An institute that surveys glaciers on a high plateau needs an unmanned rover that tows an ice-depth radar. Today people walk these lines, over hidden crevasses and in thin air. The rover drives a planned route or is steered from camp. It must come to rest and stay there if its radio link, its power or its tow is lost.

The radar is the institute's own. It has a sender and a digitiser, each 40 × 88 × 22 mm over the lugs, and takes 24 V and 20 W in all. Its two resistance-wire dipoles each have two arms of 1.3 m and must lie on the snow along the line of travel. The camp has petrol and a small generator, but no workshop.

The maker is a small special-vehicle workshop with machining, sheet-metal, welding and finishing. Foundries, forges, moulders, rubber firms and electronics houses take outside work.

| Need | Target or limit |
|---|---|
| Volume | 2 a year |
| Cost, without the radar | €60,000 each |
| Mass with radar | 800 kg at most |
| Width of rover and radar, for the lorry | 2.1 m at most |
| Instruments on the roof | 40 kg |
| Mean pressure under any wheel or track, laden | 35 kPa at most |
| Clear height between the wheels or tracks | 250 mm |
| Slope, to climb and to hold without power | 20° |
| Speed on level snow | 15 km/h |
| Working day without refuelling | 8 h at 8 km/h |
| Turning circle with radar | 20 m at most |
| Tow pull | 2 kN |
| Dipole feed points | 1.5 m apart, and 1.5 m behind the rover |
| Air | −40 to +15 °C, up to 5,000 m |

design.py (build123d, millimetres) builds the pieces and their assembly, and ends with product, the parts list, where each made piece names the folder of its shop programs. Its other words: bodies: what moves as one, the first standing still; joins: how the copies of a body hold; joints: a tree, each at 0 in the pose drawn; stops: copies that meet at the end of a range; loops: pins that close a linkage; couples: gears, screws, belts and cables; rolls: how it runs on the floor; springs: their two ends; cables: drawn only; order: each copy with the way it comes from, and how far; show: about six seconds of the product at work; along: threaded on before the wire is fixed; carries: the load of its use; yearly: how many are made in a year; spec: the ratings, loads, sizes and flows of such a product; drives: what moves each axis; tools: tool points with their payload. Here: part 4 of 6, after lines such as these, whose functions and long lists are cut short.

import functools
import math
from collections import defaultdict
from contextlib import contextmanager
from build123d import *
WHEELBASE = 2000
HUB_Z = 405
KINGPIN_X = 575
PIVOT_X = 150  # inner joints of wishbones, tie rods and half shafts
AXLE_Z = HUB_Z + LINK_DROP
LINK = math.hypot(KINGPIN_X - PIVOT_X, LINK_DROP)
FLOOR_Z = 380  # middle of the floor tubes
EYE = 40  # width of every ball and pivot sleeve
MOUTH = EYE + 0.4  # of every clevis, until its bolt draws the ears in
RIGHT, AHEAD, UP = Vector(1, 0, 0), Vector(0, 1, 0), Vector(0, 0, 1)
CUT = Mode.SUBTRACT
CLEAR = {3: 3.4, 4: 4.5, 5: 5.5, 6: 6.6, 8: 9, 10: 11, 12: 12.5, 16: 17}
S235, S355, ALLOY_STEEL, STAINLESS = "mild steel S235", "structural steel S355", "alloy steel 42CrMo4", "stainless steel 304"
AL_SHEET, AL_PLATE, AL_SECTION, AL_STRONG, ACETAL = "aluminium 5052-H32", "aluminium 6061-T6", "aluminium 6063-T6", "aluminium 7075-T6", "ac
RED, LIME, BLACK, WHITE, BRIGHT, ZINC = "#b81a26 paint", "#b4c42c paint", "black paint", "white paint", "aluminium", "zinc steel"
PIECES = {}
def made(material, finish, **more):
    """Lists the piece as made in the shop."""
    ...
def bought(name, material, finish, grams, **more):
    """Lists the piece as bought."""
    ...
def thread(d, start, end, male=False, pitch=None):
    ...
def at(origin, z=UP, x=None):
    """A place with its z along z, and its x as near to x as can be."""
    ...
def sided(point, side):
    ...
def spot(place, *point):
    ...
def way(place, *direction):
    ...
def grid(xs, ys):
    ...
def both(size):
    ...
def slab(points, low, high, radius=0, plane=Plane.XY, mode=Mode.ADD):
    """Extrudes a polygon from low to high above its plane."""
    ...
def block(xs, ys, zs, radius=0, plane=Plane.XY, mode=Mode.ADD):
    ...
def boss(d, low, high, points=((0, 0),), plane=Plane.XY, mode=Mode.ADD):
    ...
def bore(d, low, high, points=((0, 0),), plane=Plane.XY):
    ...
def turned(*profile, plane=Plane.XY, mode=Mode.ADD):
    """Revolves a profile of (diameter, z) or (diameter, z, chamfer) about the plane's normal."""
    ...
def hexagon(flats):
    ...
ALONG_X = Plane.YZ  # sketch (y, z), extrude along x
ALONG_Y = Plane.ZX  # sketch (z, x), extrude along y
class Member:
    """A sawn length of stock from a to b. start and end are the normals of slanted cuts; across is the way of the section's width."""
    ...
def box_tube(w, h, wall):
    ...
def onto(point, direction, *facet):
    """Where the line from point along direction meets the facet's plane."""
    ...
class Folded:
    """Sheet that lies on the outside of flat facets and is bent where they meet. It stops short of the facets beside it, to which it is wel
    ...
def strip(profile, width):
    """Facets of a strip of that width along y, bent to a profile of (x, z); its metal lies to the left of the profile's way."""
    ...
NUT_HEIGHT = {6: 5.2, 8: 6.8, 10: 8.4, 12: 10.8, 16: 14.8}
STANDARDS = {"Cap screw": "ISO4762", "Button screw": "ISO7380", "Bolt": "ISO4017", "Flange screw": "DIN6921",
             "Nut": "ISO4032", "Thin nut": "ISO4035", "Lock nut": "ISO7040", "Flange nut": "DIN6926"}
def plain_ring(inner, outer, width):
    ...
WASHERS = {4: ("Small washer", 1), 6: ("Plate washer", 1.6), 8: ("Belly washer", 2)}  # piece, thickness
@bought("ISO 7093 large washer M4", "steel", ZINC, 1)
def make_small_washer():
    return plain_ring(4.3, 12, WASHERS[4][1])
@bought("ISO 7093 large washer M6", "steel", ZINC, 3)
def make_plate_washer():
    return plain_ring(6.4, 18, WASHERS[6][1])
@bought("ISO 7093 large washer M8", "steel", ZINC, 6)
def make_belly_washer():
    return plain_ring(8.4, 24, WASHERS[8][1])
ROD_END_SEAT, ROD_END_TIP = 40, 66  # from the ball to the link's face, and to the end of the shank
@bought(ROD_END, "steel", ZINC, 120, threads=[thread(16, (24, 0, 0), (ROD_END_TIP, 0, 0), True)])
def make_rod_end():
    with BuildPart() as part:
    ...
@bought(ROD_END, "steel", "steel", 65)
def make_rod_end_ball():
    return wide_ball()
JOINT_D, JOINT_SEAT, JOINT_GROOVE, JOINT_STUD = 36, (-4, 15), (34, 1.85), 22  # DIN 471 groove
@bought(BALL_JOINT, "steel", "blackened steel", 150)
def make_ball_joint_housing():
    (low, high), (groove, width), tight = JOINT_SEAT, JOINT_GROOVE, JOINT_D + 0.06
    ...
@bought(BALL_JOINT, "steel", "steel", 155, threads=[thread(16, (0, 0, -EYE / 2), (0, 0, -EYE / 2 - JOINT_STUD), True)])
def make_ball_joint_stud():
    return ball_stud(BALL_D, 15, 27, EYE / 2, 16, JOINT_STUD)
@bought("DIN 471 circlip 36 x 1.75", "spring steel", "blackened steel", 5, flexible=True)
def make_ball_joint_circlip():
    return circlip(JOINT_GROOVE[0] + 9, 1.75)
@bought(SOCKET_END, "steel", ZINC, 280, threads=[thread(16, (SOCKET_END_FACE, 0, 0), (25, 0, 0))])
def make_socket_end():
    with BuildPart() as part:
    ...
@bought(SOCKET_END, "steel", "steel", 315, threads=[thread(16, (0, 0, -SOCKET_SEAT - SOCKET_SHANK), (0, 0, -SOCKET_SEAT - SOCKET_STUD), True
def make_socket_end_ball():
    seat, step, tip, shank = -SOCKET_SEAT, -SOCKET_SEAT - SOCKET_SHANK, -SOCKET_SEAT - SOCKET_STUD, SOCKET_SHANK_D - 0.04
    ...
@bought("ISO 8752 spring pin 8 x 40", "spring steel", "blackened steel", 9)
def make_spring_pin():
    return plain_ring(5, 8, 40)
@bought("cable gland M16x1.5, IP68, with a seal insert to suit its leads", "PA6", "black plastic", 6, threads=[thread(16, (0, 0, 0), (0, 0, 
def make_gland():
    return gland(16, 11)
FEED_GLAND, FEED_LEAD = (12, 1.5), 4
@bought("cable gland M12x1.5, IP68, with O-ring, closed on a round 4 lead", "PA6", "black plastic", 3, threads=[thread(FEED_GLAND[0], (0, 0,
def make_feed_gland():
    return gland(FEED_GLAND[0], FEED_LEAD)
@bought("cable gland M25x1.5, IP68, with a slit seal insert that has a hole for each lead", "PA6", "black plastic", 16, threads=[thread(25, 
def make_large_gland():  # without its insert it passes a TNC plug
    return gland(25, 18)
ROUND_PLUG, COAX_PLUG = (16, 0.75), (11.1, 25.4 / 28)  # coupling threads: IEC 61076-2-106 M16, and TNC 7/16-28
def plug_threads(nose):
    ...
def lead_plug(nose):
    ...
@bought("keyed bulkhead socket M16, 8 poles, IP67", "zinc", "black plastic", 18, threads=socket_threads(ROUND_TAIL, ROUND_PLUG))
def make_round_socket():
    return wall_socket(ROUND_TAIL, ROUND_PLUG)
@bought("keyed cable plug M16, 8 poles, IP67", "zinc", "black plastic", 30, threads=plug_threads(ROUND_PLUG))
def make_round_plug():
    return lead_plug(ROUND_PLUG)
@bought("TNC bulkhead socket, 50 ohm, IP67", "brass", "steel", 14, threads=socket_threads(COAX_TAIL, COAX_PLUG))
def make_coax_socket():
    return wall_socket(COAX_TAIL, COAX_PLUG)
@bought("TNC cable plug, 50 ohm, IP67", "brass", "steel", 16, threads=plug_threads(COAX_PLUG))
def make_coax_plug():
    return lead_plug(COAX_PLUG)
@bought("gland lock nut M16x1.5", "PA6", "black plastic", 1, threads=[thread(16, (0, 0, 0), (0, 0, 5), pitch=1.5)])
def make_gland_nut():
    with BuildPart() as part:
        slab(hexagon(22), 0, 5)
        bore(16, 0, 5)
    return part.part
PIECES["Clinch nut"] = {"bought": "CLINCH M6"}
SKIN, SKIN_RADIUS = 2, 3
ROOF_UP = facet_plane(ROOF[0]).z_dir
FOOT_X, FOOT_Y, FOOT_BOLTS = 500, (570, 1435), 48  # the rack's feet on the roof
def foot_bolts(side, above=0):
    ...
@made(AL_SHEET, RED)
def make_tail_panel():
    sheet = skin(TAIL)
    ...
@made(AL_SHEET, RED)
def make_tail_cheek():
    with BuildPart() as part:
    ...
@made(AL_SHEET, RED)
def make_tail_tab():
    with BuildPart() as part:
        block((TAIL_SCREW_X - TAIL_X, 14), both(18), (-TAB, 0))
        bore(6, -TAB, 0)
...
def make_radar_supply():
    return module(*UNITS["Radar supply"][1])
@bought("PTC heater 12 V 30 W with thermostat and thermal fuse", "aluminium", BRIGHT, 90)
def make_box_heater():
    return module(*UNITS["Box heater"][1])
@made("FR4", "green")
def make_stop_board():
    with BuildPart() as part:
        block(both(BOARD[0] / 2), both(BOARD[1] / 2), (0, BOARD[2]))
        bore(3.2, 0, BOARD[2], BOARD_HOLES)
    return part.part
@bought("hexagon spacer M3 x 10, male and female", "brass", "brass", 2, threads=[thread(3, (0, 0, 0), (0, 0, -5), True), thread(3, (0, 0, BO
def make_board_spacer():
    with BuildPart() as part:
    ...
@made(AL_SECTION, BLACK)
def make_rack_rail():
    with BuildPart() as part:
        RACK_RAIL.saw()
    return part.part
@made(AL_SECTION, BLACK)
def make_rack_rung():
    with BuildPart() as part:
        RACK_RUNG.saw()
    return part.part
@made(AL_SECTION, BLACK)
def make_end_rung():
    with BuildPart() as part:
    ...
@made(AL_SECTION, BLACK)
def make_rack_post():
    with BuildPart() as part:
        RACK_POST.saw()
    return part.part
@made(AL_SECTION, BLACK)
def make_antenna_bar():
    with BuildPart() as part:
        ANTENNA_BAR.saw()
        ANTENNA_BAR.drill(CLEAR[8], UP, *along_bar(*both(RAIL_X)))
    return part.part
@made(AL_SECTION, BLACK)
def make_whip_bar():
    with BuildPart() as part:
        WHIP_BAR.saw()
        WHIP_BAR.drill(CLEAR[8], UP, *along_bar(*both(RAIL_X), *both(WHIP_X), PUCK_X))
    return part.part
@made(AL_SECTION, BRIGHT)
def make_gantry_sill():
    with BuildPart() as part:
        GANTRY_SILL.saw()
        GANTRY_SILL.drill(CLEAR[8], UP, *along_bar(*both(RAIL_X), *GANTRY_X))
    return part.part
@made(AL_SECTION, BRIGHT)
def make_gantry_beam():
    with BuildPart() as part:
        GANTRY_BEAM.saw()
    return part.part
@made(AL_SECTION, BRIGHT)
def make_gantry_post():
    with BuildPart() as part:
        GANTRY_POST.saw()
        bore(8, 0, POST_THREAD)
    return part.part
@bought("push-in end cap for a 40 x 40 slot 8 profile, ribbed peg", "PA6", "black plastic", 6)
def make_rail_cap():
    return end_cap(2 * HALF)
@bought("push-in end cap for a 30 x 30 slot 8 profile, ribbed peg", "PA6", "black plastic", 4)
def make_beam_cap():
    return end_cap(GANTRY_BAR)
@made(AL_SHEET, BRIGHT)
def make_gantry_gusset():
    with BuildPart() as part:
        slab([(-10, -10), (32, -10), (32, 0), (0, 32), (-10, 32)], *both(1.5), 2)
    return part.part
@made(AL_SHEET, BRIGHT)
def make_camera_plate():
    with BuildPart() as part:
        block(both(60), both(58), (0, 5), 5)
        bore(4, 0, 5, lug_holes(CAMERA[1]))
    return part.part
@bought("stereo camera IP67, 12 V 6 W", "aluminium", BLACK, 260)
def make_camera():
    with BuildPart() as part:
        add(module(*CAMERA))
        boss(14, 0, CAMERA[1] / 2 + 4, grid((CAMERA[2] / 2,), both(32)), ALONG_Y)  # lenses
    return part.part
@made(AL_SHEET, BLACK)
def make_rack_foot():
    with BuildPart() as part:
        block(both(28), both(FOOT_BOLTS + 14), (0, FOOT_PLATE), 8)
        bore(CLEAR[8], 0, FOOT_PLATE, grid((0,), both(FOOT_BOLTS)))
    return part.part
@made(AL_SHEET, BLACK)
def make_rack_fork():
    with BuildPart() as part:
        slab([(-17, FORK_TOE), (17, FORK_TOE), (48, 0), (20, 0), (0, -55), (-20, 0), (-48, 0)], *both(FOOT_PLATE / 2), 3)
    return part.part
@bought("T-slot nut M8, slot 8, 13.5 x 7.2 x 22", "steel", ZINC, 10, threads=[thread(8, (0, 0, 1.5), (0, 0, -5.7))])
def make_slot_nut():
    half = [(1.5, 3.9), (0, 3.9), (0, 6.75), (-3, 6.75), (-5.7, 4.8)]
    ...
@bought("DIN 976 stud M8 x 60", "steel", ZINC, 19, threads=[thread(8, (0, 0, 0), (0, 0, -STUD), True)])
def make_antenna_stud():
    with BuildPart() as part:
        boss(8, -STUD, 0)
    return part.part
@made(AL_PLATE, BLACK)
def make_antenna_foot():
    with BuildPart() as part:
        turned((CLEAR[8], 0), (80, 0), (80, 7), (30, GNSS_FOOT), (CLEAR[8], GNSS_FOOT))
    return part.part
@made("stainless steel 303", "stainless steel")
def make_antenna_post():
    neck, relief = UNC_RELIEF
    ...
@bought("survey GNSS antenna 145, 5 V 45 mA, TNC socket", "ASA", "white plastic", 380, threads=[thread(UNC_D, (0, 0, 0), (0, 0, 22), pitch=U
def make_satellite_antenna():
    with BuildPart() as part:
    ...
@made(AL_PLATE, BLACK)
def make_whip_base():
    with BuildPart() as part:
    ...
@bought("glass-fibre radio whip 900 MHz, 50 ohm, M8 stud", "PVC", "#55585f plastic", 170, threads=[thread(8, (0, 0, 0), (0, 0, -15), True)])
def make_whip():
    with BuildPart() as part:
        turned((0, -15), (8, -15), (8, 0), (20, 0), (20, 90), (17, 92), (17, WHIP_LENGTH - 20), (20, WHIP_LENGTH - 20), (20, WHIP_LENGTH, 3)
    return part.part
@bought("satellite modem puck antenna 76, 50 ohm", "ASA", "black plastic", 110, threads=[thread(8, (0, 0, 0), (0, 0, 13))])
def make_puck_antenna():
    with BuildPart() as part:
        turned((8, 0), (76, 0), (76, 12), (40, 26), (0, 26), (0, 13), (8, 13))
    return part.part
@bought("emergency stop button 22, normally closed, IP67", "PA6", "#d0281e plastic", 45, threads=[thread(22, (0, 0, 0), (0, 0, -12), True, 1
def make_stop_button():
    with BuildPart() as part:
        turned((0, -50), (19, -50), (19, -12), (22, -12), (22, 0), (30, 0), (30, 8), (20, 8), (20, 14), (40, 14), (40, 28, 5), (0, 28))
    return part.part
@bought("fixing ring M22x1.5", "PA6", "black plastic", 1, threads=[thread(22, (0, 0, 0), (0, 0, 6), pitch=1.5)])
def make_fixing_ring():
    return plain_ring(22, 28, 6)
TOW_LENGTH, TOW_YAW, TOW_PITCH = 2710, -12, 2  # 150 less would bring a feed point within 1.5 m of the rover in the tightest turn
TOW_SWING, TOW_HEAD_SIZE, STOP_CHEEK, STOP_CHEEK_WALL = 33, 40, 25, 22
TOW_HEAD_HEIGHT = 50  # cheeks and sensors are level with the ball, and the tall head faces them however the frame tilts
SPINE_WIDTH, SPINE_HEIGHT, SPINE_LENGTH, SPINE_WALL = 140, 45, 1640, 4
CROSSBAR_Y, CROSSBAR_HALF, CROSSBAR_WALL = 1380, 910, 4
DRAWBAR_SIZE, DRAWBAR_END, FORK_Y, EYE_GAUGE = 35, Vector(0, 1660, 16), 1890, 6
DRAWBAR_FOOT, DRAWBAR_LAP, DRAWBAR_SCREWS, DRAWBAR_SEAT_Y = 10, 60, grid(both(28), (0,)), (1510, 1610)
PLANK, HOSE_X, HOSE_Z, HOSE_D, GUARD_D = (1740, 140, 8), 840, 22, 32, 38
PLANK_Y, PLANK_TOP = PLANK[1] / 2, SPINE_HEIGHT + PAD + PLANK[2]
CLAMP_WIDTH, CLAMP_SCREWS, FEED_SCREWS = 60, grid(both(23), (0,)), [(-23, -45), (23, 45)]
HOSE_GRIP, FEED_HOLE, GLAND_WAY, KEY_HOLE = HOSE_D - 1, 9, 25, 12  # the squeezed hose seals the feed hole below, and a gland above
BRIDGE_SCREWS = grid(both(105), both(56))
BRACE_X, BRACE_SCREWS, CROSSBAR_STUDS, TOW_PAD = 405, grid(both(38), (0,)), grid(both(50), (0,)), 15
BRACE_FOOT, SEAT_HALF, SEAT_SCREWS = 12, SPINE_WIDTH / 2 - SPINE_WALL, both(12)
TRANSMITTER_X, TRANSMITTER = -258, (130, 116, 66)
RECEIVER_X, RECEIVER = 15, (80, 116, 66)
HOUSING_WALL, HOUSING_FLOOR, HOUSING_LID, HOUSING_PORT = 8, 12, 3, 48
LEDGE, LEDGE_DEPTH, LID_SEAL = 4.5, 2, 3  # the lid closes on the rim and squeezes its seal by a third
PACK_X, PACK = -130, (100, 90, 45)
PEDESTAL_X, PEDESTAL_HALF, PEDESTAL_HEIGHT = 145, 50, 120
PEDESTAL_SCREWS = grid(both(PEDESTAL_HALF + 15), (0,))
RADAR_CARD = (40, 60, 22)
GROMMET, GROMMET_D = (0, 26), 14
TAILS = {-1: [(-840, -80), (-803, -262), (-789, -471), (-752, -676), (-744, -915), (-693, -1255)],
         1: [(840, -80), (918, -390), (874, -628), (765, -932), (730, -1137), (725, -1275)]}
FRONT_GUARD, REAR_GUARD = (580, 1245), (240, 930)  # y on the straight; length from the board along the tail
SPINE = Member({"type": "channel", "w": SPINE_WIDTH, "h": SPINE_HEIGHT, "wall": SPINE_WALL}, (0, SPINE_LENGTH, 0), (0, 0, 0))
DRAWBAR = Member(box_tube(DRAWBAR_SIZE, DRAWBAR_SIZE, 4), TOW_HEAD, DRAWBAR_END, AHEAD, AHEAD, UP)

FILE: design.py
FORK_APEX = onto(DRAWBAR.a, DRAWBAR.b - DRAWBAR.a, (0, FORK_Y, 0), (1, FORK_Y, 0), (0, FORK_Y, 1))
LEFT_TOW_BRACE, RIGHT_TOW_BRACE = [Member(box_tube(25, 25, 2), FORK_APEX + RIGHT * (s * DRAWBAR_SIZE / 2), (BRACE_X * s, CROSSBAR_Y + HALF + BRACE_FOOT, SPINE_HEIGHT + HALF),
                                          RIGHT, AHEAD, AHEAD * 0.8 + RIGHT * s) for s in (-1, 1)]
CROSSBAR = Member(box_tube(40, 40, CROSSBAR_WALL), (-CROSSBAR_HALF, CROSSBAR_Y, SPINE_HEIGHT + HALF), (CROSSBAR_HALF, CROSSBAR_Y, SPINE_HEIGHT + HALF))
CROSSBAR_SLEEVE = Member(CRUSH_SLEEVE.section, (0, 0, 0), (0, 0, 2 * HALF - CROSSBAR_WALL))
FLANGE_SEATS = {s: [at((s * SPINE_WIDTH / 2, CROSSBAR_Y + y, SPINE_HEIGHT - TOW_PAD / 2), s * RIGHT) for y in SEAT_SCREWS] for s in (-1, 1)}
STUD_SEATS = [at((x, CROSSBAR_Y, SPINE_HEIGHT + 2 * HALF)) for x, _ in CROSSBAR_STUDS]
BRACE_SEATS = [at((x + u, CROSSBAR_Y - HALF, SPINE_HEIGHT + HALF), -AHEAD) for x in both(BRACE_X) for u, _ in BRACE_SCREWS]


@made(AL_PLATE, BLACK)
def make_spine():
    with BuildPart() as part:
        SPINE.saw()
        SPINE.drill(CLEAR[6], RIGHT, *[seat.position for seats in FLANGE_SEATS.values() for seat in seats])
    return part.part


@made(S355, BLACK)
def make_drawbar():
    with BuildPart() as part:
        DRAWBAR.saw()
    return part.part


@made(S355, BLACK)
def make_left_tow_brace():
    with BuildPart() as part:
        LEFT_TOW_BRACE.saw()
    return part.part


@made(S355, BLACK)
def make_right_tow_brace():
    with BuildPart() as part:
        RIGHT_TOW_BRACE.saw()
    return part.part


@made(AL_PLATE, BLACK)
def make_crossbar():
    with BuildPart() as part:
        CROSSBAR.saw()
        for point in [(x + u, CROSSBAR_Y, SPINE_HEIGHT + HALF) for x in both(HOSE_X) for u, _ in CLAMP_SCREWS]:
            CROSSBAR.drill(CLEAR[6], UP, point)
            CROSSBAR.drill(KEY_HOLE, UP, point, start=0)  # the heads bear on the lower wall
        for place in STUD_SEATS + BRACE_SEATS:
            CROSSBAR.drill(CLEAR[8], way(place, 0, 0, 1), place.position)
            CROSSBAR.drill(PLUG_HOLE, way(place, 0, 0, 1), place.position, start=-HALF)
    return part.part


@made(AL_PLATE, BRIGHT)
def make_crossbar_sleeve():  # it passes the near wall and clamps the far one
    with BuildPart() as part:
        CROSSBAR_SLEEVE.saw()
    return part.part


def tow_pad(half_length, thickness, screws):
    block(both(half_length), both(HALF), (-thickness, 0))
    bore(8, -thickness, 0, screws)


@made(AL_PLATE, BLACK)
def make_crossbar_seat():  # screwed in between the spine's flanges
    with BuildPart() as part:
        tow_pad(SEAT_HALF, TOW_PAD, CROSSBAR_STUDS)
        for ends in ((-SEAT_HALF, 15 - SEAT_HALF), (SEAT_HALF - 15, SEAT_HALF)):
            bore(6, *ends, grid(SEAT_SCREWS, (-TOW_PAD / 2,)), ALONG_X)
    return part.part

@made(AL_PLATE, BLACK)
def make_drawbar_seat():
    with BuildPart() as part:
        tow_pad(SEAT_HALF, TOW_PAD, DRAWBAR_SCREWS)
    return part.part


@made(S355, BLACK)
def make_brace_foot():
    with BuildPart() as part:
        tow_pad(50, BRACE_FOOT, BRACE_SCREWS)
    return part.part


@made(S355, BLACK)
def make_drawbar_foot():  # the drawbar is welded into its slot
    rear, front = [y - DRAWBAR_END.Y for y in DRAWBAR_SEAT_Y]
    half = [(42, rear - 16), (50, front), (50, 0), (30, DRAWBAR_LAP)]
    with BuildPart() as part:
        slab(half + [(-x, y) for x, y in half[::-1]], 0, DRAWBAR_FOOT, 6)
        block(both(DRAWBAR_SIZE / 2 + 0.1), (0, DRAWBAR_LAP), (0, DRAWBAR_FOOT), mode=CUT)
        bore(CLEAR[8], 0, DRAWBAR_FOOT, shifted(DRAWBAR_SCREWS, y=rear) + shifted(DRAWBAR_SCREWS, y=front))
    return part.part


@bought("DIN 976 stud M8 x 75", "steel", ZINC, 24, threads=[thread(8, (0, 0, 0), (0, 0, 75), True)])
def make_crossbar_stud():
    with BuildPart() as part:
        boss(8, 0, 75)
    return part.part


CHEEK_ALONG, CHEEK_OUT = Vector(0, -1).rotate(Axis.Z, TOW_SWING), Vector(1, 0).rotate(Axis.Z, TOW_SWING)


def on_cheek(along, behind_face):
    """A point of the right cheek, from the hitch ball."""
    return tuple(CHEEK_ALONG * along + CHEEK_OUT * (TOW_HEAD_SIZE / 2 + behind_face))[:2]


CHEEK_SWITCH, CHEEK_SWITCH_D = at(on_cheek(ROD_END_SEAT + BAR / 2, STOP_CHEEK_WALL), CHEEK_OUT, UP), 18


@made(S355, BLACK)
def make_hitch_cheek():
    end = ROD_END_SEAT + BAR
    with BuildPart() as part:
        slab([(22, CLEVIS_REACH), on_cheek(10, 0), on_cheek(end, 0), on_cheek(end, STOP_CHEEK_WALL), on_cheek(28, STOP_CHEEK_WALL), (56, CLEVIS_REACH)], *both(STOP_CHEEK / 2), 2)
        bore(CHEEK_SWITCH_D, -STOP_CHEEK_WALL, 0, plane=Plane(CHEEK_SWITCH))
    return part.part


@bought("analogue inductive distance sensor M18x1, 0 to 10 on steel, 12 V 10 mA", "stainless steel", "black plastic", 45,
        threads=[thread(CHEEK_SWITCH_D, (0, 0, 0), (0, 0, 1 - STOP_CHEEK_WALL), True, 1)])
def make_hitch_sensor():
    with BuildPart() as part:
        turned((0, 1 - STOP_CHEEK_WALL), (CHEEK_SWITCH_D, 1 - STOP_CHEEK_WALL, 0.5), (CHEEK_SWITCH_D, 8, 1), (0, 8))
        slab(hexagon(24), 0, 4)
    return part.part


SHEAR_NECK, SHEAR_GROOVE, SHEAR_HEAD = 3, 0.9, 4  # a neck at each face of the ball
PIN_SEAT, PIN_CLIP = MOUTH / 2 + CLEVIS_GAUGE, (9, 18.5, 1.1)  # DIN 6799: groove, outside, thickness
PIN_GROOVES = [(PIN_CLIP[0], -PIN_SEAT - 0.55 - PIN_CLIP[2], -PIN_SEAT - 0.5), *[(SHEAR_NECK, z - SHEAR_GROOVE / 2, z + SHEAR_GROOVE / 2) for z in both(EYE / 2)]]

PIECES["Pin clip"] = {"bought": f"DIN6799 {PIN_CLIP[0]}"}


@made(AL_PLATE, BRIGHT)
def make_shear_pin():  # the weak link of the tow
    shank, tip = 12 - 0.05, -PIN_SEAT - 6
    grooves = [p for d, low, high in PIN_GROOVES for p in ((shank, low), (d, low), (d, high), (shank, high))]
    with BuildPart() as part:
        turned((0, tip), (shank, tip, 1), *grooves, (shank, PIN_SEAT), (17, PIN_SEAT), (17, PIN_SEAT + SHEAR_HEAD), (0, PIN_SEAT + SHEAR_HEAD))
    return part.part


def make_pin_clip():
    groove, outside, thickness = PIN_CLIP
    with BuildPart() as part:
        add(plain_ring(*PIN_CLIP))
        block((0, outside), both(0.42 * groove), (0, thickness), mode=CUT)
    return part.part


@bought("keyed lanyard-release cable plug M16, 8 poles, IP67, pulls off at 100 N", "zinc", "black plastic", 35, threads=plug_threads(ROUND_PLUG))
def make_breakaway_plug():
    return lead_plug(ROUND_PLUG)


@made(S355, BLACK)
def make_tow_head():
    return shank_block(TOW_HEAD_SIZE, TOW_HEAD_HEIGHT)


@made(AL_SHEET, BLACK)
def make_spine_bridge():  # lies across the spine; 2 kN on a feed block puts 4 kN on each of the board's four bolts
    with BuildPart() as part:
        block(both(BRIDGE_SCREWS[-1][0] + 15), both(PLANK_Y - 2), (0, PAD), 6)
        bore(14, 0, PAD, shifted(housing_feet(RECEIVER), RECEIVER_X))
        bore(20, 0, PAD, shifted(PEDESTAL_SCREWS, PEDESTAL_X))
        bore(CLEAR[6], 0, PAD, BRIDGE_SCREWS)
    return part.part


@made(S355, BLACK)
def make_cable_eye():
    with BuildPart() as part:
        block(both(14), (0, 42), both(EYE_GAUGE / 2), 3)
        bore(GROMMET_D, *both(EYE_GAUGE), [GROMMET])
    return part.part


@bought("push-in rubber grommet 8 x 14, groove 6", "rubber EPDM", "black rubber", 2)
def make_grommet():
    neck, end = EYE_GAUGE / 2, EYE_GAUGE / 2 + 3
    with BuildPart() as part:
        turned((8, -end), (16, -end, 2), (16, -neck), (GROMMET_D, -neck), (GROMMET_D, neck), (20, neck), (20, end, 1), (8, end))
    return part.part


def housing_screws(size):
    return grid(both(size[0] / 2 - 7), both(size[1] / 2 - 7))


def housing_feet(size):
    return housing_screws(size)[::3]


@made("phenolic laminate", "black plastic")
def make_radar_board():
    with BuildPart() as part:
        block(both(PLANK[0] / 2), both(PLANK[1] / 2), (0, PLANK[2]))
        bore(CLEAR[6], 0, PLANK[2], BRIDGE_SCREWS + shifted(PEDESTAL_SCREWS, PEDESTAL_X) + shifted(FEED_SCREWS, -HOSE_X) + shifted(FEED_SCREWS, HOSE_X))
        bore(CLEAR[4], 0, PLANK[2], shifted(housing_feet(TRANSMITTER), TRANSMITTER_X) + shifted(housing_feet(RECEIVER), RECEIVER_X))
        bore(4, 0, PLANK[2], shifted(lug_holes(PACK[1]), PACK_X))
        bore(GLAND_WAY, 0, PLANK[2], grid(both(HOSE_X), (0,)))
    return part.part


SKID_RAMP = 0.8  # the nose of a block leans so much, and rides up over a ridge


def skid(length, height):
    nose = length / 2 - SKID_RAMP * height / 2
    return Member({"type": "rect", "w": CLAMP_WIDTH, "h": height}, (0, -length / 2, height / 2), (0, nose, height / 2), end=AHEAD - UP * SKID_RAMP)


FEED_BLOCK, HOSE_BLOCK = skid(PLANK[1], SPINE_HEIGHT + PAD), skid(70, SPINE_HEIGHT)


def hose_block(bar, screws, feed=False):
    top, sole = bar.section["h"], Plane(bar.place().inverse())
    with BuildPart() as part:
        bar.saw()
        bar.drill(HOSE_GRIP, AHEAD, (0, 0, HOSE_Z))
        bore(6, top - 18, top, screws, sole)
        if feed:
            bore(FEED_GLAND[0], HOSE_Z, top, plane=sole)
    return part.part


@made(ACETAL, "#b9b9b4 plastic")
def make_feed_block():
    return hose_block(FEED_BLOCK, FEED_SCREWS, feed=True)


@made(ACETAL, "black plastic")
def make_hose_block():
    return hose_block(HOSE_BLOCK, CLAMP_SCREWS)


@bought("wide-band hose clip 32 x 25", STAINLESS, "stainless steel", 45)
def make_hose_clip():  # one on either side of a feed block keeps the hose from creeping through it
    with BuildPart() as part:
        boss(HOSE_D + 3, 0, 25)
        block(both(9), (0, HOSE_D / 2 + 8), (4, 21), 3)
        bore(HOSE_D, 0, 25)
    return part.part


HOSE_NOSE = CROSSBAR_Y + 40


@functools.cache
def hose_path(side):
    lying = [(x, y, GUARD_D / 2 + 1 - y * math.tan(math.radians(TOW_PITCH))) for x, y in TAILS[side][1:]]
    with BuildLine(mode=Mode.PRIVATE) as path:
        FilletPolyline((side * HOSE_X, HOSE_NOSE, HOSE_Z), (*TAILS[side][0], HOSE_Z), *lying, radius=500)
    return path.wire()


def swept(path, outer, inner):
    with BuildSketch(Plane(path @ 0, z_dir=path % 0), mode=Mode.PRIVATE) as section:
        Circle(outer / 2)
        Circle(inner / 2, mode=CUT)
    sweep(section.sketch, path)


def antenna_hose(side):
    with BuildPart() as part:
        swept(hose_path(side), HOSE_D, 22)
        bore(FEED_HOLE, HOSE_Z, SPINE_HEIGHT, [(side * HOSE_X, PLANK_Y)])
    return part.part


def guard(path):
    """The turns of the spiral are drawn as rings."""
    turns = round(path.length / 24)
    with BuildPart() as part:
        swept(path, GUARD_D, HOSE_D)
        with BuildSketch(*[Plane(path @ (k / turns), z_dir=path % (k / turns)) for k in range(1, turns)]):
            Circle(GUARD_D)
            Circle(GUARD_D / 2 - 1.5, mode=CUT)
        extrude(amount=1.5, both=True, mode=CUT)
    return part.part


def tail_guard(side):
    path = hose_path(side)
    return guard(path.trim(*[(HOSE_NOSE + d) / path.length for d in REAR_GUARD]))


# Left and right are the same hose and wrap, cut from the roll and drawn as they lie
HOSE, GUARD = "textile-braid hose 22 x 32, 2750 long", "polyurethane spiral wrap 32, 680 long"


@bought(HOSE + ", left", "rubber EPDM", "black rubber", 1400)
def make_left_antenna_hose():
    return antenna_hose(-1)


@bought(HOSE + ", right", "rubber EPDM", "black rubber", 1400)
def make_right_antenna_hose():
    return antenna_hose(1)


@bought(GUARD, "TPU", "#1478d2 plastic", 240)
def make_front_guard():
    return guard(Wire([Edge.make_line((0, 0, 0), (0, 0, FRONT_GUARD[1] - FRONT_GUARD[0]))]))


@bought(GUARD + ", left", "TPU", "#1478d2 plastic", 240)
def make_left_tail_guard():
    return tail_guard(-1)


@bought(GUARD + ", right", "TPU", "#1478d2 plastic", 240)
def make_right_tail_guard():
    return tail_guard(1)


PLUG_SHANK, PLUG_NECK, PLUG_THREAD = 25, (23, -17, 0), 12  # a neck behind the barb, and a screw that anchors the dipole's wire


@made(ACETAL, "#dcdca0 plastic")
def make_hose_plug():
    neck, barb, _ = PLUG_NECK
    with BuildPart() as part:
        turned((0, PLUG_THREAD - PLUG_SHANK), (4, PLUG_THREAD - PLUG_SHANK), (4, -PLUG_SHANK), (24.5, -PLUG_SHANK, 2),
               (24.5, barb), (neck, barb), (neck, 0), (29, 0), (29, 6), (12, 22), (0, 22))
    return part.part


def housing_room(size, low, high, grow=0, mode=CUT):
    x, y, post = size[0] / 2 - HOUSING_WALL, size[1] / 2 - HOUSING_WALL, 18
    quarter_room = [(x, y - post), (x - post, y - post), (x - post, y)]
    half_room = quarter_room + [(-u, v) for u, v in quarter_room[::-1]]
    with BuildSketch(Plane.XY.offset(low), mode=Mode.PRIVATE) as room:
        Polygon(*half_room, *[(-u, -v) for u, v in half_room], align=None)
        fillet(room.vertices(), 8.5)
        if grow:
            offset(amount=grow)
    extrude(room.sketch, high - low, dir=UP, mode=mode)


def lid_seal(size):
    with BuildPart() as part:
        housing_room(size, 0, LID_SEAL, LEDGE - 0.3, Mode.ADD)
        housing_room(size, 0, LID_SEAL)
    return part.part


@made("foam", "black rubber")
def make_transmitter_seal():
    return lid_seal(TRANSMITTER)


@made("foam", "black rubber")
def make_receiver_seal():
    return lid_seal(RECEIVER)


def radar_housing(size, rear_gland):
    width, length, height = size
    with BuildPart() as part:
        block(both(width / 2), both(length / 2), (0, height), 6)
        housing_room(size, HOUSING_FLOOR, height)
        housing_room(size, height - LEDGE_DEPTH, height, LEDGE)
        bore(4, height - 10, height, housing_screws(size))
        bore(4, 0, 10, housing_feet(size))
        bore(4, HOUSING_FLOOR - 8, HOUSING_FLOOR, lug_holes(RADAR_CARD[1]))
        bore(16, 0, length, [(HOUSING_PORT, 0)], ALONG_Y)  # gland threads of pitch 1.5
        bore(rear_gland, -length, 0, [(HOUSING_PORT, 0)], ALONG_Y)
    return part.part


def housing_lid(size):
    with BuildPart() as part:
        block(both(size[0] / 2), both(size[1] / 2), (0, HOUSING_LID), 6)
        bore(CLEAR[4], 0, HOUSING_LID, housing_screws(size))
    return part.part


@made(AL_PLATE, "#b4b8b0 paint")
def make_transmitter_housing():
    return radar_housing(TRANSMITTER, 16)


@made(AL_SHEET, "#b4b8b0 paint")
def make_transmitter_lid():
    return housing_lid(TRANSMITTER)


@made(AL_PLATE, "#27408f paint")
def make_receiver_housing():
    return radar_housing(RECEIVER, 25)


@made(AL_SHEET, "#27408f paint")
def make_receiver_lid():
    return housing_lid(RECEIVER)


@bought("radar pulser module 1000 V 1 kHz, supply 24 V 8 W", "aluminium", BRIGHT, 110)
def make_pulser():
    return module(*RADAR_CARD)


@bought("radar digitiser module 12 bit 250 MS/s, supply 24 V 12 W", "aluminium", BRIGHT, 110)
def make_digitiser():
    return module(*RADAR_CARD)


@bought("sealed NiMH battery pack 24 V 3 Ah with charge controller and fuse", "ABS", "#8f9698 plastic", 1000)
def make_radar_battery():
    return module(*PACK)


PEDESTAL_SIDE = [(PEDESTAL_HALF - 22, PEDESTAL_HEIGHT), (PEDESTAL_HALF, PEDESTAL_HEIGHT - 30), (PEDESTAL_HALF, 0), (PEDESTAL_HALF + 28, 0)]
PEDESTAL = Folded(strip([(-x, z) for x, z in PEDESTAL_SIDE[::-1]] + PEDESTAL_SIDE, 90), SKIN, SKIN_RADIUS)


@made(AL_SHEET, "#c9cbc4 paint")
def make_pedestal():
    with BuildPart() as part:
        PEDESTAL.fold()
        bore(CLEAR[6], 0, SKIN, PEDESTAL_SCREWS)
        bore(CLEAR[8], PEDESTAL_HEIGHT, PEDESTAL_HEIGHT + SKIN)
    return part.part


@bought("GNSS dome antenna with receiver 100, 24 V 1 W", "ASA", "white plastic", 260, threads=[thread(8, (0, 0, 0), (0, 0, 16))])
def make_dome_antenna():
    with BuildPart() as part:
        boss(100, 18, 84)
        fillet(part.edges().sort_by(Axis.Z)[-1], 38)
        fillet(part.edges().sort_by(Axis.Z)[0], 20)
        boss(54, 0, 20)
        bore(8, 0, 16)
    return part.part


# ---------------------------------------------------------------- Assembly: the copies, in the order in which they go in

PLACES, BODIES, STEPS = defaultdict(list), defaultdict(list, frame=[]), [[]]
JOINS, JOINTS, LOOPS, COUPLES, SPRINGS, STOPS = [], [], [], [], [], []


def copy(piece, place, body="frame"):
    PLACES[piece].append(place)
    BODIES[body].append(f"{piece}-{len(PLACES[piece])}")
    return BODIES[body][-1]


def put(names, come, travel=80):
    """come: the way the copies come from, a list of moves, or how they are laid in place."""
    how = {"in_place": come} if isinstance(come, str) else {"path": come} if isinstance(come, list) else {"from": come, "travel": travel}
    STEPS[-1].append({"put": names, **(how if STEPS[-1] else {})})
    return names


def fit(piece, place, body="frame", come=None, travel=80, **joins):
    """Puts one copy in, along its own z unless told otherwise, and joins it: weld=[copies], press=[copies] and so on."""
    name = copy(piece, place, body)
    put([name], way(place, 0, 0, 1) if come is None else come, travel)
    JOINS.extend([name, other, kind] for kind, others in joins.items() for other in others)
    return name


@contextmanager
def group(name, come, travel=200):
    STEPS.append([])
    yield
    steps = STEPS.pop()
    STEPS[-1].append({"group": name, "steps": steps})
    put(["@" + name], come, travel)


def fasten(kind, size, places, body="frame", then=()):
    """Screws or nuts that all go in the same way. then: the further moves of the way out."""
    # Flange screws are serrated; every other screw that has no lock nut is set in threadlocker
    piece, (d, *length) = f"{kind} {size}", map(int, size[1:].split("x"))
    PIECES[piece] = {"bought": f"{STANDARDS[kind]} {size}"}
    if kind.startswith("Flange"):
        PIECES[piece] |= {"material": "steel", "finish": ZINC, "threads": [thread(d, (0, 0, 0), (0, 0, -length[0] if length else NUT_HEIGHT[d]), bool(length))]}
    return put([copy(piece, place, body) for place in places], [way(places[0], 0, 0, length[0] + 1 if length else 2 * d), *then])


def pattern(place, points, z=0):
    return [place * Pos(x, y, z) for x, y in points]


def behind(places, grip):
    return [place * Pos(0, 0, -grip) * Rot(X=180) for place in places]


def on_washers(d, places, body="frame", then=()):
    """Lays large washers, which keep a plastic from creeping, and gives the places on top of them."""
    piece, thickness = WASHERS[d]
    put([copy(piece, place, body) for place in places], [way(places[0], 0, 0, 20), *then])
    return [place * Pos(Z=thickness) for place in places]


def bolt(kind, size, places, grip, body="frame", then=()):
    fasten(kind, size, places, body)
    fasten("Lock nut", size.split("x")[0], behind(places, grip), body, then)


def joint(name, kind, on, moves, point, axis, **more):
    JOINTS.append({"name": name, "type": kind, "on": on, "moves": moves, "at": point, "axis": axis, **more})


def stops(name, ends, between):
    STOPS.extend({"joint": name, "at": end, "between": between} for end in ends)


def loop(first, second, point, axis, **more):
    LOOPS.append({"between": [first, second], "at": point, "axis": axis, **more})


def eye_bolt(centre, axis, body="frame"):
    """Through a ball into a tapped hole."""
    fasten("Bolt", "M12x60", [at(centre + axis * (EYE / 2), axis)], body)


def clevis_bolt(centre, axis, body="frame"):
    bolt("Bolt", "M12x65", [at(centre + axis * (MOUTH / 2 + CLEVIS_GAUGE), axis, UP if abs(axis.Z) < 0.9 else RIGHT)], MOUTH + 2 * CLEVIS_GAUGE, body)


def rod_end(centre, shank, axis, link, holder):
    shank = shank.normalized()
    with group(f"rod end {len(PLACES['Rod end']) + 1}", -shank, 30):
        put([copy("Rod end", at(centre, axis - shank * axis.dot(shank), shank), link), copy("Rod end ball", at(centre, axis), holder)], UP)
        fasten("Thin nut", "M16", [at(centre + shank * (ROD_END_SEAT - 8), shank)], link)


def link(piece, name, inner, outer, axis, holders, come):
    """A rod with a ball at each end."""
    along = (outer - inner).normalized()
    with group(name, come, 70):
        start = ROD_END_SEAT + BUNG * (piece == "Radius rod")
        rod = fit(piece, at(inner + along * start, along), name)
        if piece == "Radius rod":
            for ball, out in ((inner, -along), (outer, along)):
                fit("Rod bung", at(ball - out * start, out), name, weld=[rod])
        rod_end(inner, along, axis, name, holders[0])
        rod_end(outer, -along, axis, name, holders[1])
    loop(name, holders[1], outer, axis, type="ball")


def weld_in(piece, tube, direction, points):
    """Sleeves or plugs, each with its origin at a point."""
    names = put([copy(piece, at(point, direction)) for point in points], direction, 50)
    JOINS.extend([name, tube, "weld"] for name in names)


def build_chassis():
    keel = {1: fit("Keel rail", KEEL_RAIL.place())}
    ties = [fit("Keel tie", KEEL_TIE.place(1, y, FLOOR_Z), come=-RIGHT, weld=[keel[1]]) for y in (*HOOP_Y, KEEL_Y[1] - HALF)]
    keel[-1] = fit("Keel rail", KEEL_RAIL.place(-1), come=-RIGHT, weld=ties)
    for piece, y, z in (("Transaxle cradle", 0, FLOOR_LOW), ("Differential cradle", WHEELBASE, FLOOR_LOW), ("Service tray", TRAY_Y, FLOOR_TOP)):
        fit(piece, at((0, y, z)), weld=keel.values())
    fit("Engine bed", at((0, ENGINE.Y, FLOOR_TOP)), weld=keel.values())
    riggers, posts, tail_posts, uppers, towers = {}, {}, {}, {}, {}
    for s in (-1, 1):
        riggers[s] = [fit("Outrigger", OUTRIGGER.place(s, y), weld=[keel[s]]) for y in HOOP_Y]
        sill = fit("Sill rail", SILL_RAIL.place(s), come=UP, weld=riggers[s])
        weld_in("Crush sleeve", sill, -UP, [(s * FOOT_X, SILL_BOLT_Y, FLOOR_TOP)])
        weld_in("Crush sleeve", keel[s], -UP, [(s * KEEL_X, RACK_Y + y, FLOOR_TOP) for y in RACK_BOLTS])
        for x in BEARER_X:
            fit("Bearer", at((s * x, BAY_Y, FLOOR_LOW)), weld=riggers[s])
        posts[s] = [fit("Rear post", REAR_POST.place(s), weld=riggers[s][:1]), fit("Front post", FRONT_POST.place(s), weld=riggers[s][1:])]
        tail_posts[s] = fit("Tail post", TAIL_POST.place(s), weld=[keel[s]])
        stubs = [fit("Stub post", STUB_POST.place(s, y), weld=[keel[s]]) for y in (0, UPPER_RAIL.length - 2 * HALF)]
        uppers[s] = fit("Upper rail", UPPER_RAIL.place(s), come=UP, weld=stubs)
        towers[s] = fit("Tower post", TOWER_POST.place(s), weld=[uppers[s]])
        weld_in("Crush sleeve", towers[s], AHEAD, [(x, WHEELBASE - HALF, RADIATOR_Z + z) for x, z in RADIATOR_SCREWS if x * s > 0])
        weld_in("Crush sleeve", tail_posts[s], -AHEAD, [(s * KEEL_X, TAIL_Y + HALF, SILENCER_Z)])
        weld_in("Tapped plug", posts[s][1], AHEAD, [sided(p, s) for p in POST_SCREWS])
        weld_in("Tapped plug", stubs[0], -AHEAD, [sided(p, s) for p in STUB_SCREWS])
    fit("Keel tie", KEEL_TIE.place(1, UPPER_Y[1] - HALF, UPPER_Z), come=UP, weld=uppers.values())
    fit("Keel tie", KEEL_TIE.place(1, WHEELBASE, TOWER_Z), come=UP, weld=towers.values())
    fit("Tail plate", at((0, KEEL_Y[0] + TAIL_PLATE, 0), -AHEAD), weld=[*keel.values(), *tail_posts.values()])
    cross = [fit("Cross tube", CROSS_TUBE.place(1, y), come=AHEAD, weld=[posts[-1][k], posts[1][k]]) for k, y in enumerate(HOOP_Y)]
    tail = fit("Tail tube", TAIL_TUBE.place(), come=UP, weld=tail_posts.values())
    for k, tube in enumerate((ties[1], cross[1])):
        weld_in("Tapped plug", tube, -AHEAD, [spot(HARNESS_PLACE, *p) for p in HARNESS_SCREWS[k::2]])
    weld_in("Tapped plug", cross[0], AHEAD, [spot(HEADER_PLACE, *p) for p in HEADER_SCREWS])
    for s in (-1, 1):
        weld_in("Crush sleeve", fit("Roof rail", ROOF_RAIL.place(s), come=UP, weld=posts[s]), ROOF_UP, foot_bolts(s, -2 * HALF))
        longeron = fit("Longeron", LONGERON.place(s), come=UP, weld=[tail, cross[0]])
        fit("Nose strut", NOSE_STRUT.place(s), come=UP, weld=[cross[1], towers[s]])
        fit("Clevis", at(sided(REAR_DAMPER.top, s), -UP, sided(ARM_ACROSS, s)), weld=[longeron])
        fit("Rear brace", REAR_BRACE.place(s), come=-s * RIGHT, weld=[longeron, riggers[s][0]])
        fit("Clevis", at(sided(ARM_PIVOT, s), -AHEAD), weld=riggers[s][:1])
        fit("Clevis", at(sided(FRONT_DAMPER.top, s), s * RIGHT), weld=[towers[s]])
        for z, rail in ((FLOOR_Z, keel[s]), (UPPER_Z, uppers[s])):
            for y in both(WISHBONE_SPREAD):
                fit("Clevis", at((s * PIVOT_X, WHEELBASE + y, z), s * RIGHT), weld=[rail])


def build_drive():
    rear, front, crank = at((0, 0, AXLE_Z)), at((0, WHEELBASE, AXLE_Z)), at(ENGINE)
    with group("transaxle", [AHEAD * 6, UP * 200, AHEAD * 30, UP * 600]):
        _, output, pinion, entry = put([copy("Transaxle", rear), copy("Transaxle output", rear, "rear axle"), copy("Transaxle pinion", at(rear.position, AHEAD), "propeller shaft"),
                                        copy("Transaxle input", at(INPUT), "driven pulley")], UP)
        brake = at((0, PARKING_Y, AXLE_Z), AHEAD, UP)
        put([copy("Parking brake", brake), copy("Parking brake rotor", at(brake.position, AHEAD), "propeller shaft")], AHEAD, 130)
        fasten("Cap screw", "M8x90", pattern(brake, PARKING_SCREWS, PARKING_LENGTH))
        put([copy("Gear sensor", rear * place) for place in (RANGE_SENSOR, LOCK_SENSOR)], RIGHT, 15)
    fasten("Cap screw", "M8x20", pattern(rear, TRANSAXLE_FEET, CASE_SOLE + FOOT))
    clamps = put([copy("Guard clamp", at((0, y, AXLE_Z))) for y in GUARD_CLAMP_Y], UP, 20)
    guard_tube = fit("Shaft guard", SHAFT_GUARD.place(), travel=WHEELBASE)
    JOINS.extend([clamp, guard_tube, "clamp"] for clamp in clamps)
    ends = put([copy(piece, at((0, y, AXLE_Z), inward), "propeller shaft") for piece, y, inward in zip(("Cardan shaft", "Cardan slide"), PROP_Y, (AHEAD, -AHEAD))],
               AHEAD, WHEELBASE)
    _, front_output, front_pinion = put([copy("Differential", front), copy("Differential output", front, "front axle"),
                                         copy("Differential pinion", at(front.position, -AHEAD), "propeller shaft")], [AHEAD * 40, UP * 250])
    fasten("Cap screw", "M8x20", pattern(front, DIFFERENTIAL_FEET, CASE_SOLE + FOOT))
    fit("Gear sensor", front * FRONT_DRIVE_SENSOR, travel=15)
    for end, y in zip(ends, (PROP_Y[0] + STUB_LENGTH / 2, PROP_Y[1] - STUB_LENGTH / 2)):
        fit("Spring pin", at((0, y, AXLE_Z - 20)), "propeller shaft", travel=42, press=[end])
    put([copy("Engine mount", place) for place in pattern(crank, ENGINE_FEET, ENGINE_SOLE - MOUNT_HEIGHT)], UP, 20)
    put([copy("Engine", crank), copy("Crankshaft", crank, "crankshaft")], UP, 650)
    fasten("Flange screw", "M10x25", pattern(crank, ENGINE_FEET, ENGINE_SOLE + FOOT), then=[UP * 750])
    tie = at(ENGINE + TIE_ON_ENGINE)
    fit("Engine link", tie)
    fasten("Flange screw", "M10x50", pattern(tie, [(0, 0), (0, -TIE_LENGTH)], TIE_HEIGHT))
    back = at(ENGINE + RIGHT * COVER_X[0], RIGHT)
    fit("Variator back", back, come=[-RIGHT * 110, -AHEAD * 900])
    fasten("Button screw", "M6x12", behind(pattern(back, BACK_SCREWS), 0))
    pulleys = []
    for piece, centre, body in (("Drive pulley", ENGINE, "crankshaft"), ("Driven pulley", INPUT, "driven pulley")):
        place = at(centre + RIGHT * PULLEY_X, -RIGHT, UP)
        pulleys.append(fit(piece, place, body, travel=74))
        fasten("Flange screw", "M10x25", [place * Pos(Z=PULLEY_WIDTH)], body)
    belt = fit("Variator belt", crank, come="wound")  # an endless belt, rolled over the opened driven pulley
    fit("Variator cover", crank, come=[-RIGHT * 104, -AHEAD * 900])
    fasten("Button screw", "M6x16", on_washers(6, [at(ENGINE + (COVER_X[1], *p), -RIGHT) for p in COVER_POSTS]))
    port = at(PIPE_START + AHEAD * PIPE_FLANGE, -AHEAD)
    with group("exhaust", [-UP * 40, -RIGHT * 900]):
        fit("Exhaust flange", port, come=AHEAD, weld=[fit("Exhaust pipe", at(PIPE_START))])
        fit("Silencer", at(SILENCER), come=-AHEAD)
    fit("Exhaust gasket", port * Pos(Z=-GASKET), come=UP, travel=300)
    fasten("Flange screw", "M8x20", pattern(port, grid(both(PORT_SCREWS), (0,)), PIPE_FLANGE))
    fasten("Cap screw", "M8x55", [at((x, KEEL_Y[0], SILENCER_Z), -AHEAD) for x in both(KEEL_X)])
    intake = at(ENGINE + (0, HEAD_Y, PORT_Z), AHEAD, -RIGHT)
    fit("Air box", intake, come=[AHEAD * 130, UP * 400])
    fasten("Button screw", "M6x16", on_washers(6, pattern(intake, grid(both(AIR_BOX_SCREWS), (0,)), 6)))
    for name, centre, axis in (("rear axle", rear.position, -RIGHT), ("front axle", front.position, -RIGHT), ("propeller shaft", Vector(0, PROP_Y[0] - 20, AXLE_Z), AHEAD),
                               ("driven pulley", INPUT, -RIGHT), ("crankshaft", ENGINE, -RIGHT)):
        joint(name, "hinge", "frame", name, centre, axis)
    COUPLES.extend([{"follows": "propeller shaft", "drive": "rear axle", "ratio": FINAL_RATIO, "between": [pinion, output], "unit": True},
                    {"follows": "front axle", "drive": "propeller shaft", "ratio": 1 / FINAL_RATIO, "between": [front_output, front_pinion], "unit": True},
                    {"follows": "driven pulley", "drive": "propeller shaft", "ratio": LOW_RATIO, "between": [entry, pinion], "unit": True},
                    {"follows": "crankshaft", "drive": "driven pulley", "between": pulleys, "belt": belt}])


def build_steering():
    rack, motor = at(RACK), at(RACK + (0, PINION_Y, RACK_FLANGE))
    _, bar, pinion = put([copy("Rack housing", rack), copy("Rack bar", rack, "rack"), copy("Rack pinion", motor, "steering pinion")], RIGHT, 340)
    bolt("Bolt", "M8x60", [at((x, RACK_Y + y, FLOOR_LOW), -UP) for x, y in grid(both(KEEL_X), RACK_BOLTS)], 2 * HALF + PAD)
    put([copy("Steering motor", motor), copy("Steering output", motor, "steering pinion")], UP, 120)
    fasten("Cap screw", "M8x25", pattern(motor, STEERING_SCREWS, FOOT))
    joint("steering", "slide", "frame", "rack", RACK, RIGHT, range=both(round(STEERING_ARM * math.sin(math.radians(STEERING_ANGLE)))))
    joint("steering pinion", "hinge", "frame", "steering pinion", motor.position, -UP)
    COUPLES.append({"follows": "steering pinion", "drive": "steering", "ratio": math.degrees(1 / PINION_R), "between": [pinion, bar], "unit": True})


TRAY_PLACE = at((0, TRAY_Y, FLOOR_TOP + TRAY))
DECK_PLACE = BOX_PLACE * Pos(Z=BOX_DECK + 5)

def build_services():
    brake, battery, fuses = TRAY_PLACE * Pos(BRAKE_X, 0), TRAY_PLACE * Pos(BATTERY_X, 0), TRAY_PLACE * Pos(*FUSE_BOX)
    seats = [spot(brake, 0, y, BRAKE_Z) for y in (ACTUATOR_FACE, RAM_END)]
    with group("brake unit", UP, 120):  # on the bench, with the spring in a compressor
        put([copy("Brake actuator", brake), copy("Brake ram", brake, "brake ram")], UP)
        spring = fit("Brake spring", at(seats[0], AHEAD), travel=100)
        fit("Ram washer", at(seats[1], AHEAD), "brake ram")
        with group("master cylinder", AHEAD, 30):
            put([copy("Master cylinder", brake), copy("Master piston", brake, "brake ram")], UP)
            fasten("Nut", "M10", [at(seats[1] + AHEAD * (RAM_WASHER + NUT_HEIGHT[10]), -AHEAD)], "brake ram", [-AHEAD * 20])
    SPRINGS.append({"copy": spring, "from": ["frame", seats[0]], "to": ["brake ram", seats[1]]})
    fasten("Cap screw", "M6x16", pattern(brake, ACTUATOR_HOLES + CYLINDER_HOLES, 10))
    joint("brake", "slide", "frame", "brake ram", spot(brake, 0, -30, BRAKE_Z), AHEAD, range=(0, BRAKE_STROKE))  # the whole stroke only in bleeding
    fit("Fuse box", fuses, come=[UP * 150, -RIGHT * FUSE_BOX[0], UP * 800])
    fasten("Cap screw", "M6x16", pattern(fuses, FUSE_BOX_HOLES, 10))
    fit("Battery mat", battery, glue=["Service tray-1"])
    fit("Battery", battery * Pos(Z=MAT_SQUEEZED))
    fit("Battery strap", battery * Rot(Z=90), travel=200)
    fasten("Cap screw", "M6x8", pattern(battery, grid((0,), both(STRAP_HOLES)), STRAP_GAUGE))
    from_above = [-AHEAD * 75, UP * 850]
    with group("harness plate", from_above):
        fit("Harness plate", HARNESS_PLACE)
        fit("Main switch", SWITCH_PLACE, come=AHEAD)
        fasten("Button screw", "M6x25", on_washers(6, pattern(SWITCH_PLACE, SWITCH_SCREWS, HARNESS_GAUGE)))
        fasten("Lock nut", "M6", behind(pattern(SWITCH_PLACE, SWITCH_SCREWS), SWITCH_FLANGE))
        fit("Driver box", HARNESS_PLACE * Pos(*DRIVER_BOX, HARNESS_GAUGE))
        lugs = pattern(HARNESS_PLACE * Pos(*DRIVER_BOX), lug_holes(DRIVER_BOX_SIZE[1], 6), HARNESS_GAUGE + 6)
        fasten("Cap screw", "M6x25", lugs)
        fasten("Lock nut", "M6", on_washers(6, behind(lugs, HARNESS_GAUGE + 6)))
    fasten("Button screw", "M6x20", on_washers(6, pattern(HARNESS_PLACE, HARNESS_SCREWS, HARNESS_GAUGE), then=from_above), then=from_above)
    fit("Fuel tank", TANK_PLACE, come=[UP * 30, AHEAD * 18, UP * 770])
    fasten("Flange screw", "M8x20", pattern(TANK_PLACE, BAY_FEET, FOOT))
    fit("Header tank", HEADER_PLACE, come=UP, travel=200)
    fasten("Button screw", "M6x16", pattern(HEADER_PLACE, HEADER_SCREWS, 6), then=[UP * 200])
    fit("Radiator", at((0, WHEELBASE + HALF, RADIATOR_Z)), come=AHEAD)
    fasten("Cap screw", "M8x55", [at((x, WHEELBASE - HALF, RADIATOR_Z + z), -AHEAD) for x, z in RADIATOR_SCREWS], then=[-AHEAD * 100, RIGHT * 800])
    put([copy("Rubber mount", place) for place in pattern(BOX_PLACE, BAY_FEET, -MOUNT_HEIGHT)], UP, 20)
    with group("control box", UP, 750):
        fit("Control box", BOX_PLACE)
        fit("Control deck", BOX_PLACE * Pos(Z=BOX_DECK), travel=150)
        fasten("Cap screw", "M4x12", pattern(DECK_PLACE, DECK_SCREWS))
        for piece, (centre, size) in UNITS.items():
            fit(piece, DECK_PLACE * Pos(*centre), travel=150)
            fasten("Cap screw", "M4x10", pattern(DECK_PLACE * Pos(*centre), lug_holes(size[1]), 4))
        board = DECK_PLACE * Pos(*BOARD_AT, BOARD_POST)
        put([copy("Board spacer", place) for place in pattern(board, BOARD_HOLES, -BOARD_POST)], UP, 150)
        fit("Stop board", board, travel=150)
        fasten("Cap screw", "M3x6", pattern(board, BOARD_HOLES, BOARD[2]))
        for kind, row in (("Coax", COAX_SOCKETS), ("Round", ROUND_SOCKETS)):
            put([copy(f"{kind} socket", place) for place in pattern(BOX_PLACE * SOCKET_WALL, row)], -AHEAD, 70)
        fit("Control lid", BOX_PLACE * Pos(Z=BOX[2]))
        fasten("Cap screw", "M5x16", pattern(BOX_PLACE, LID_SCREWS, BOX[2] + 4))
    fasten("Flange screw", "M8x16", pattern(BOX_PLACE, BAY_FEET, 6))
    for kind, row in (("Coax", COAX_SOCKETS), ("Round", ROUND_SOCKETS)):
        put([copy(f"{kind} plug", place) for place in pattern(BOX_PLACE * SOCKET_WALL, row)], [-AHEAD * 12, UP * 750])


def hub_place(side, y):
    return at((side * KINGPIN_X, y, HUB_Z), side * RIGHT, side * AHEAD)


def union_place(side, y):
    """The calipers face the middle of the rover."""
    return hub_place(side, y) * Pos(side * math.copysign(CALIPER_INLET[0], WHEELBASE / 2 - y), CALIPER_INLET[1])


def half_shaft(corner, side, y, axle, spool_copy):
    inner, outer = Vector(side * PIVOT_X, y, AXLE_Z), hub_place(side, y)
    along = (outer.position - inner).normalized()
    put([copy("Inner joint", at(inner, -side * RIGHT), axle), copy("Joint cage", at(inner, RIGHT), f"{corner} inner cage"),
         copy("Inner shaft", at(inner, along), f"{corner} inner shaft"), copy("Outer shaft", at(outer.position, -along), f"{corner} outer shaft"),
         copy("Joint cage", outer, f"{corner} outer cage"), copy("Outer joint", outer, f"{corner} sprocket")], side * RIGHT, 150)
    fit("Spring pin", at((side * PIN_X, y, AXLE_Z - 20)), axle, [UP * 200, AHEAD * (500 if y else -500)], press=[spool_copy])


def hub_unit(corner, side, y, piece, caliper_turn, sensor):
    """The knuckle or carrier with all that it bears, up to the sprocket."""
    place, holder, turning = hub_place(side, y), f"{corner} carrier", f"{corner} sprocket"
    with group(f"{corner} hub", side * RIGHT, 150):
        web = fit(piece, place, holder)
        outer, inner = put([copy(f"Hub bearing {ring_}", place * Pos(Z=HUB_BEARING_Z), body) for ring_, body in (("outer", holder), ("inner", turning))], side * RIGHT)
        JOINS.append([outer, web, "press"])
        fit("Circlip", place * Pos(Z=CLIP_Z), holder)
        fit("Hub", place, turning, press=[inner])
        fit("Speed sensor", place * Pos(side * sensor[0], sensor[1]), holder, -side * RIGHT)
    fasten("Flange nut", "M16", [place * Pos(Z=HUB_FACE + 8)], turning)
    fit("Brake disc", place * Pos(Z=HUB_FACE), turning)
    caliper = place * Rot(Z=caliper_turn + 180 * (side < 0)) * Pos(Z=WEB[1])
    fit("Caliper", caliper, holder, way(caliper, 1, 0, 0), 40)
    fasten("Cap screw", "M8x45", pattern(caliper, CALIPER_SCREWS, CALIPER_DEPTH), holder)


def shaft_joints(corner, side, y, axle):
    inner, outer = Vector(side * PIVOT_X, y, AXLE_Z), hub_place(side, y).position
    along = (outer - inner).normalized()
    joint(f"{corner} sprocket", "hinge", f"{corner} carrier", f"{corner} sprocket", outer + side * RIGHT * 52, -RIGHT)
    joint(f"{corner} inner cage", "hinge", axle, f"{corner} inner cage", inner, UP)
    joint(f"{corner} inner race", "hinge", f"{corner} inner cage", f"{corner} inner shaft", inner, AHEAD)
    joint(f"{corner} plunge", "slide", f"{corner} inner shaft", f"{corner} outer shaft", inner, along)
    joint(f"{corner} outer cage", "hinge", f"{corner} sprocket", f"{corner} outer cage", outer, UP)
    loop(f"{corner} outer cage", f"{corner} outer shaft", outer, AHEAD, type="ball")
    for ball_track in (along, along.cross(AHEAD)):
        loop(f"{corner} outer shaft", f"{corner} outer cage", outer + AHEAD * RACE_R, AHEAD, type="slot", along=ball_track)


def coilover(corner, side, end, damper, axis, arm, come):
    top, foot = sided(damper.top, side), sided(damper.foot, side)
    down, upper, lower = (foot - top).normalized(), f"{corner} damper", f"{corner} damper rod"
    seat = foot - down * damper.low_seat
    ring_face = seat - down * damper.spring["fitted_length"]
    with group(upper, come, 60):
        unit = put([copy(f"{end} damper body", at(top, down, axis), upper), copy(f"{end} damper rod", at(foot, -down, axis), lower),
                    copy(f"{end} damper ball", at(top, axis)), copy(f"{end} damper ball", at(foot, axis), arm)], UP)
        spring = fit(f"{end} spring", at(seat, -down), upper, travel=damper.length)
        fit("Preload ring", at(ring_face, -down), upper, travel=100)
    clevis_bolt(top, axis)
    clevis_bolt(foot, axis, arm)
    joint(upper, "ball", "frame", upper, top, axis)
    joint(f"{corner} stroke", "slide", upper, lower, top + down * (damper.tube - PISTON), down)
    loop(lower, arm, foot, axis, type="ball")
    SPRINGS.append({"copy": spring, "from": [upper, ring_face], "to": [lower, seat]})
    return unit[:2]


def wishbone(corner, side, z, name):
    """It comes from above or below, and the stud of its ball joint is screwed into the knuckle by its collar."""
    place, away = wishbone_place(side, z), 1 if z == UPPER_Z else -1
    out, up, ball = way(place, 1, 0, 0), way(place, 0, 0, 1), spot(place, LINK, 0, 0)
    pivots, cup = [place.position + AHEAD * y for y in both(WISHBONE_SPREAD)], at(ball, up * away, out)
    with group(name, UP * away, 70):
        apex = fit("Wishbone apex", cup, name)
        legs = [fit("Wishbone leg", place * Rot(X=turn) * WISHBONE_LEG.place(), name, -out, weld=[apex]) for turn in (180, 0)[::side]]
        fit("Wishbone tie", place * WISHBONE_TIE.place(), name, -out, weld=legs)
        eyes = [fit(piece, at(pivot, AHEAD, out), name, -out, weld=[leg]) for piece, pivot, leg in zip(("Wishbone eye", "Floating eye"), pivots, legs)]
        if z == UPPER_Z:
            gusset = fit("Wishbone gusset", place * Pos(GUSSET_X, 0, LEG_D / 2), name, weld=legs)
            fit("Arm clevis", at(sided(FRONT_DAMPER.foot, side), up, AHEAD), name, weld=[gusset])
        for pivot, eye, shorter in zip(pivots, eyes, (0, EYE_FLOAT)):
            for face in both(AHEAD):
                fit("Pivot bush", at(pivot - face * shorter, -face), name, face, press=[eye])
            fit("Pivot sleeve", at(pivot, AHEAD), come=-AHEAD)
        housing, _ = put([copy("Ball joint housing", cup, name), copy("Ball joint stud", at(ball, UP * away), f"{corner} carrier")], -up * away, 50)
        JOINS.append([housing, apex, "press"])
        fit("Ball joint circlip", cup * Pos(Z=JOINT_SEAT[1]), name)
    for pivot, axis in zip(pivots, (-AHEAD, AHEAD)):
        clevis_bolt(pivot, axis)
    return ball


def front_corner(hand, side):
    corner = f"front {hand}"
    lower, upper, holder = f"{corner} lower wishbone", f"{corner} upper wishbone", f"{corner} carrier"
    half_shaft(corner, side, WHEELBASE, "front axle", "Differential output-1")
    inner, outer = [Vector(side * x, RACK_Y, z + (EAR + EYE) / 2) for x, z in ((PIVOT_X, AXLE_Z), (KINGPIN_X + STEERING_OUT, HUB_Z))]
    link("Tie rod", f"{corner} tie rod", inner, outer, UP, ("rack", holder), AHEAD)
    eye_bolt(inner, UP, "rack")
    hub_unit(corner, side, WHEELBASE, f"{hand.title()} knuckle", 180, FRONT_SENSOR)
    low, high = wishbone(corner, side, FLOOR_Z, lower), wishbone(corner, side, UPPER_Z, upper)
    eye_bolt(outer, UP, holder)
    joint(f"{corner} suspension", "hinge", "frame", lower, wishbone_place(side, FLOOR_Z).position, -side * AHEAD, range=FRONT_TRAVEL, holds_by="load")  # against the coil spring
    joint(upper, "hinge", "frame", upper, wishbone_place(side, UPPER_Z).position, -side * AHEAD, range=FRONT_TRAVEL, holds_by="load")
    joint(f"{corner} kingpin", "ball", lower, holder, low, UP)
    joint(f"{corner} tie rod", "ball", "rack", f"{corner} tie rod", inner, UP)
    loop(upper, holder, high, UP, type="ball")
    shaft_joints(corner, side, WHEELBASE, "front axle")
    damper = coilover(corner, side, "Front", FRONT_DAMPER, -AHEAD, upper, side * RIGHT + UP)
    for name in (f"{corner} suspension", upper):
        stops(name, FRONT_TRAVEL, damper)
    track_unit(corner, side, WHEELBASE, "Front", FRONT_TRACK)


def rear_corner(hand, side):
    corner = f"rear {hand}"
    arm, place, pivot = f"{corner} carrier", hub_place(side, 0), sided(ARM_PIVOT, side)
    damper_axis = sided(ARM_ACROSS, side)
    half_shaft(corner, side, 0, "rear axle", "Transaxle output-1")
    with group(f"{corner} trailing arm", -UP, 160):
        beam = fit("Trailing arm", TRAILING_ARM.place(side), arm)
        knee = fit("Knee plate", at(sided(ARM_KNEE, side), sided(ARM_MITRE, side), UP), arm, weld=[beam])
        elbow = fit("Arm elbow", ARM_ELBOW.place(side), arm, weld=[knee])
        fit("Arm plate", at(spot(place, 0, 0, WEB[0] - PAD / 2), RIGHT), arm, side * RIGHT, weld=[elbow])
        fit("Arm head", at(sided(ARM_HEAD, side), AHEAD), arm, weld=[beam])
        fit("Arm clevis", at(sided(REAR_DAMPER.foot, side), UP, damper_axis), arm, weld=[beam])
        along = sided(ARM_LINE, side)
        fit("Arm web", at(sided(ARM_HEAD, side) + along * ARM_WEB_START + UP * (ARM_TUBE["h"] / 2), along.cross(UP), along), arm, UP, weld=[beam])
        rod_end(pivot, -AHEAD, RIGHT, arm, "frame")
    clevis_bolt(pivot, side * RIGHT)
    hub_unit(corner, side, 0, f"{hand.title()} carrier", 0, REAR_SENSOR)
    for x, y in ARM_SCREWS:
        fasten("Cap screw", "M12x25", behind([place * Pos(side * x, y, WEB[0])], PAD), arm, [UP * math.copysign(200, y)])
    for z, level in zip(ROD_Z, ("lower", "upper")):
        inner, name = Vector(side * ROD_X, ROD_Y, z), f"{corner} {level} rod"
        link("Radius rod", name, inner, inner + sided(ROD_SPAN, side), AHEAD, ("frame", arm), -AHEAD)
        eye_bolt(inner + sided(ROD_SPAN, side), -AHEAD, arm)
        joint(name, "ball", "frame", name, inner, -side * AHEAD)
    joint(f"{corner} suspension", "ball", "frame", arm, pivot, -RIGHT, range={"turn": REAR_TRAVEL}, holds_by="load")  # against the coil spring
    shaft_joints(corner, side, 0, "rear axle")
    stops(f"{corner} suspension.turn", REAR_TRAVEL, coilover(corner, side, "Rear", REAR_DAMPER, damper_axis, arm, [sided(ARM_LINE, side) * -42, damper_axis * 400]))
    track_unit(corner, side, 0, "Rear", REAR_TRACK)
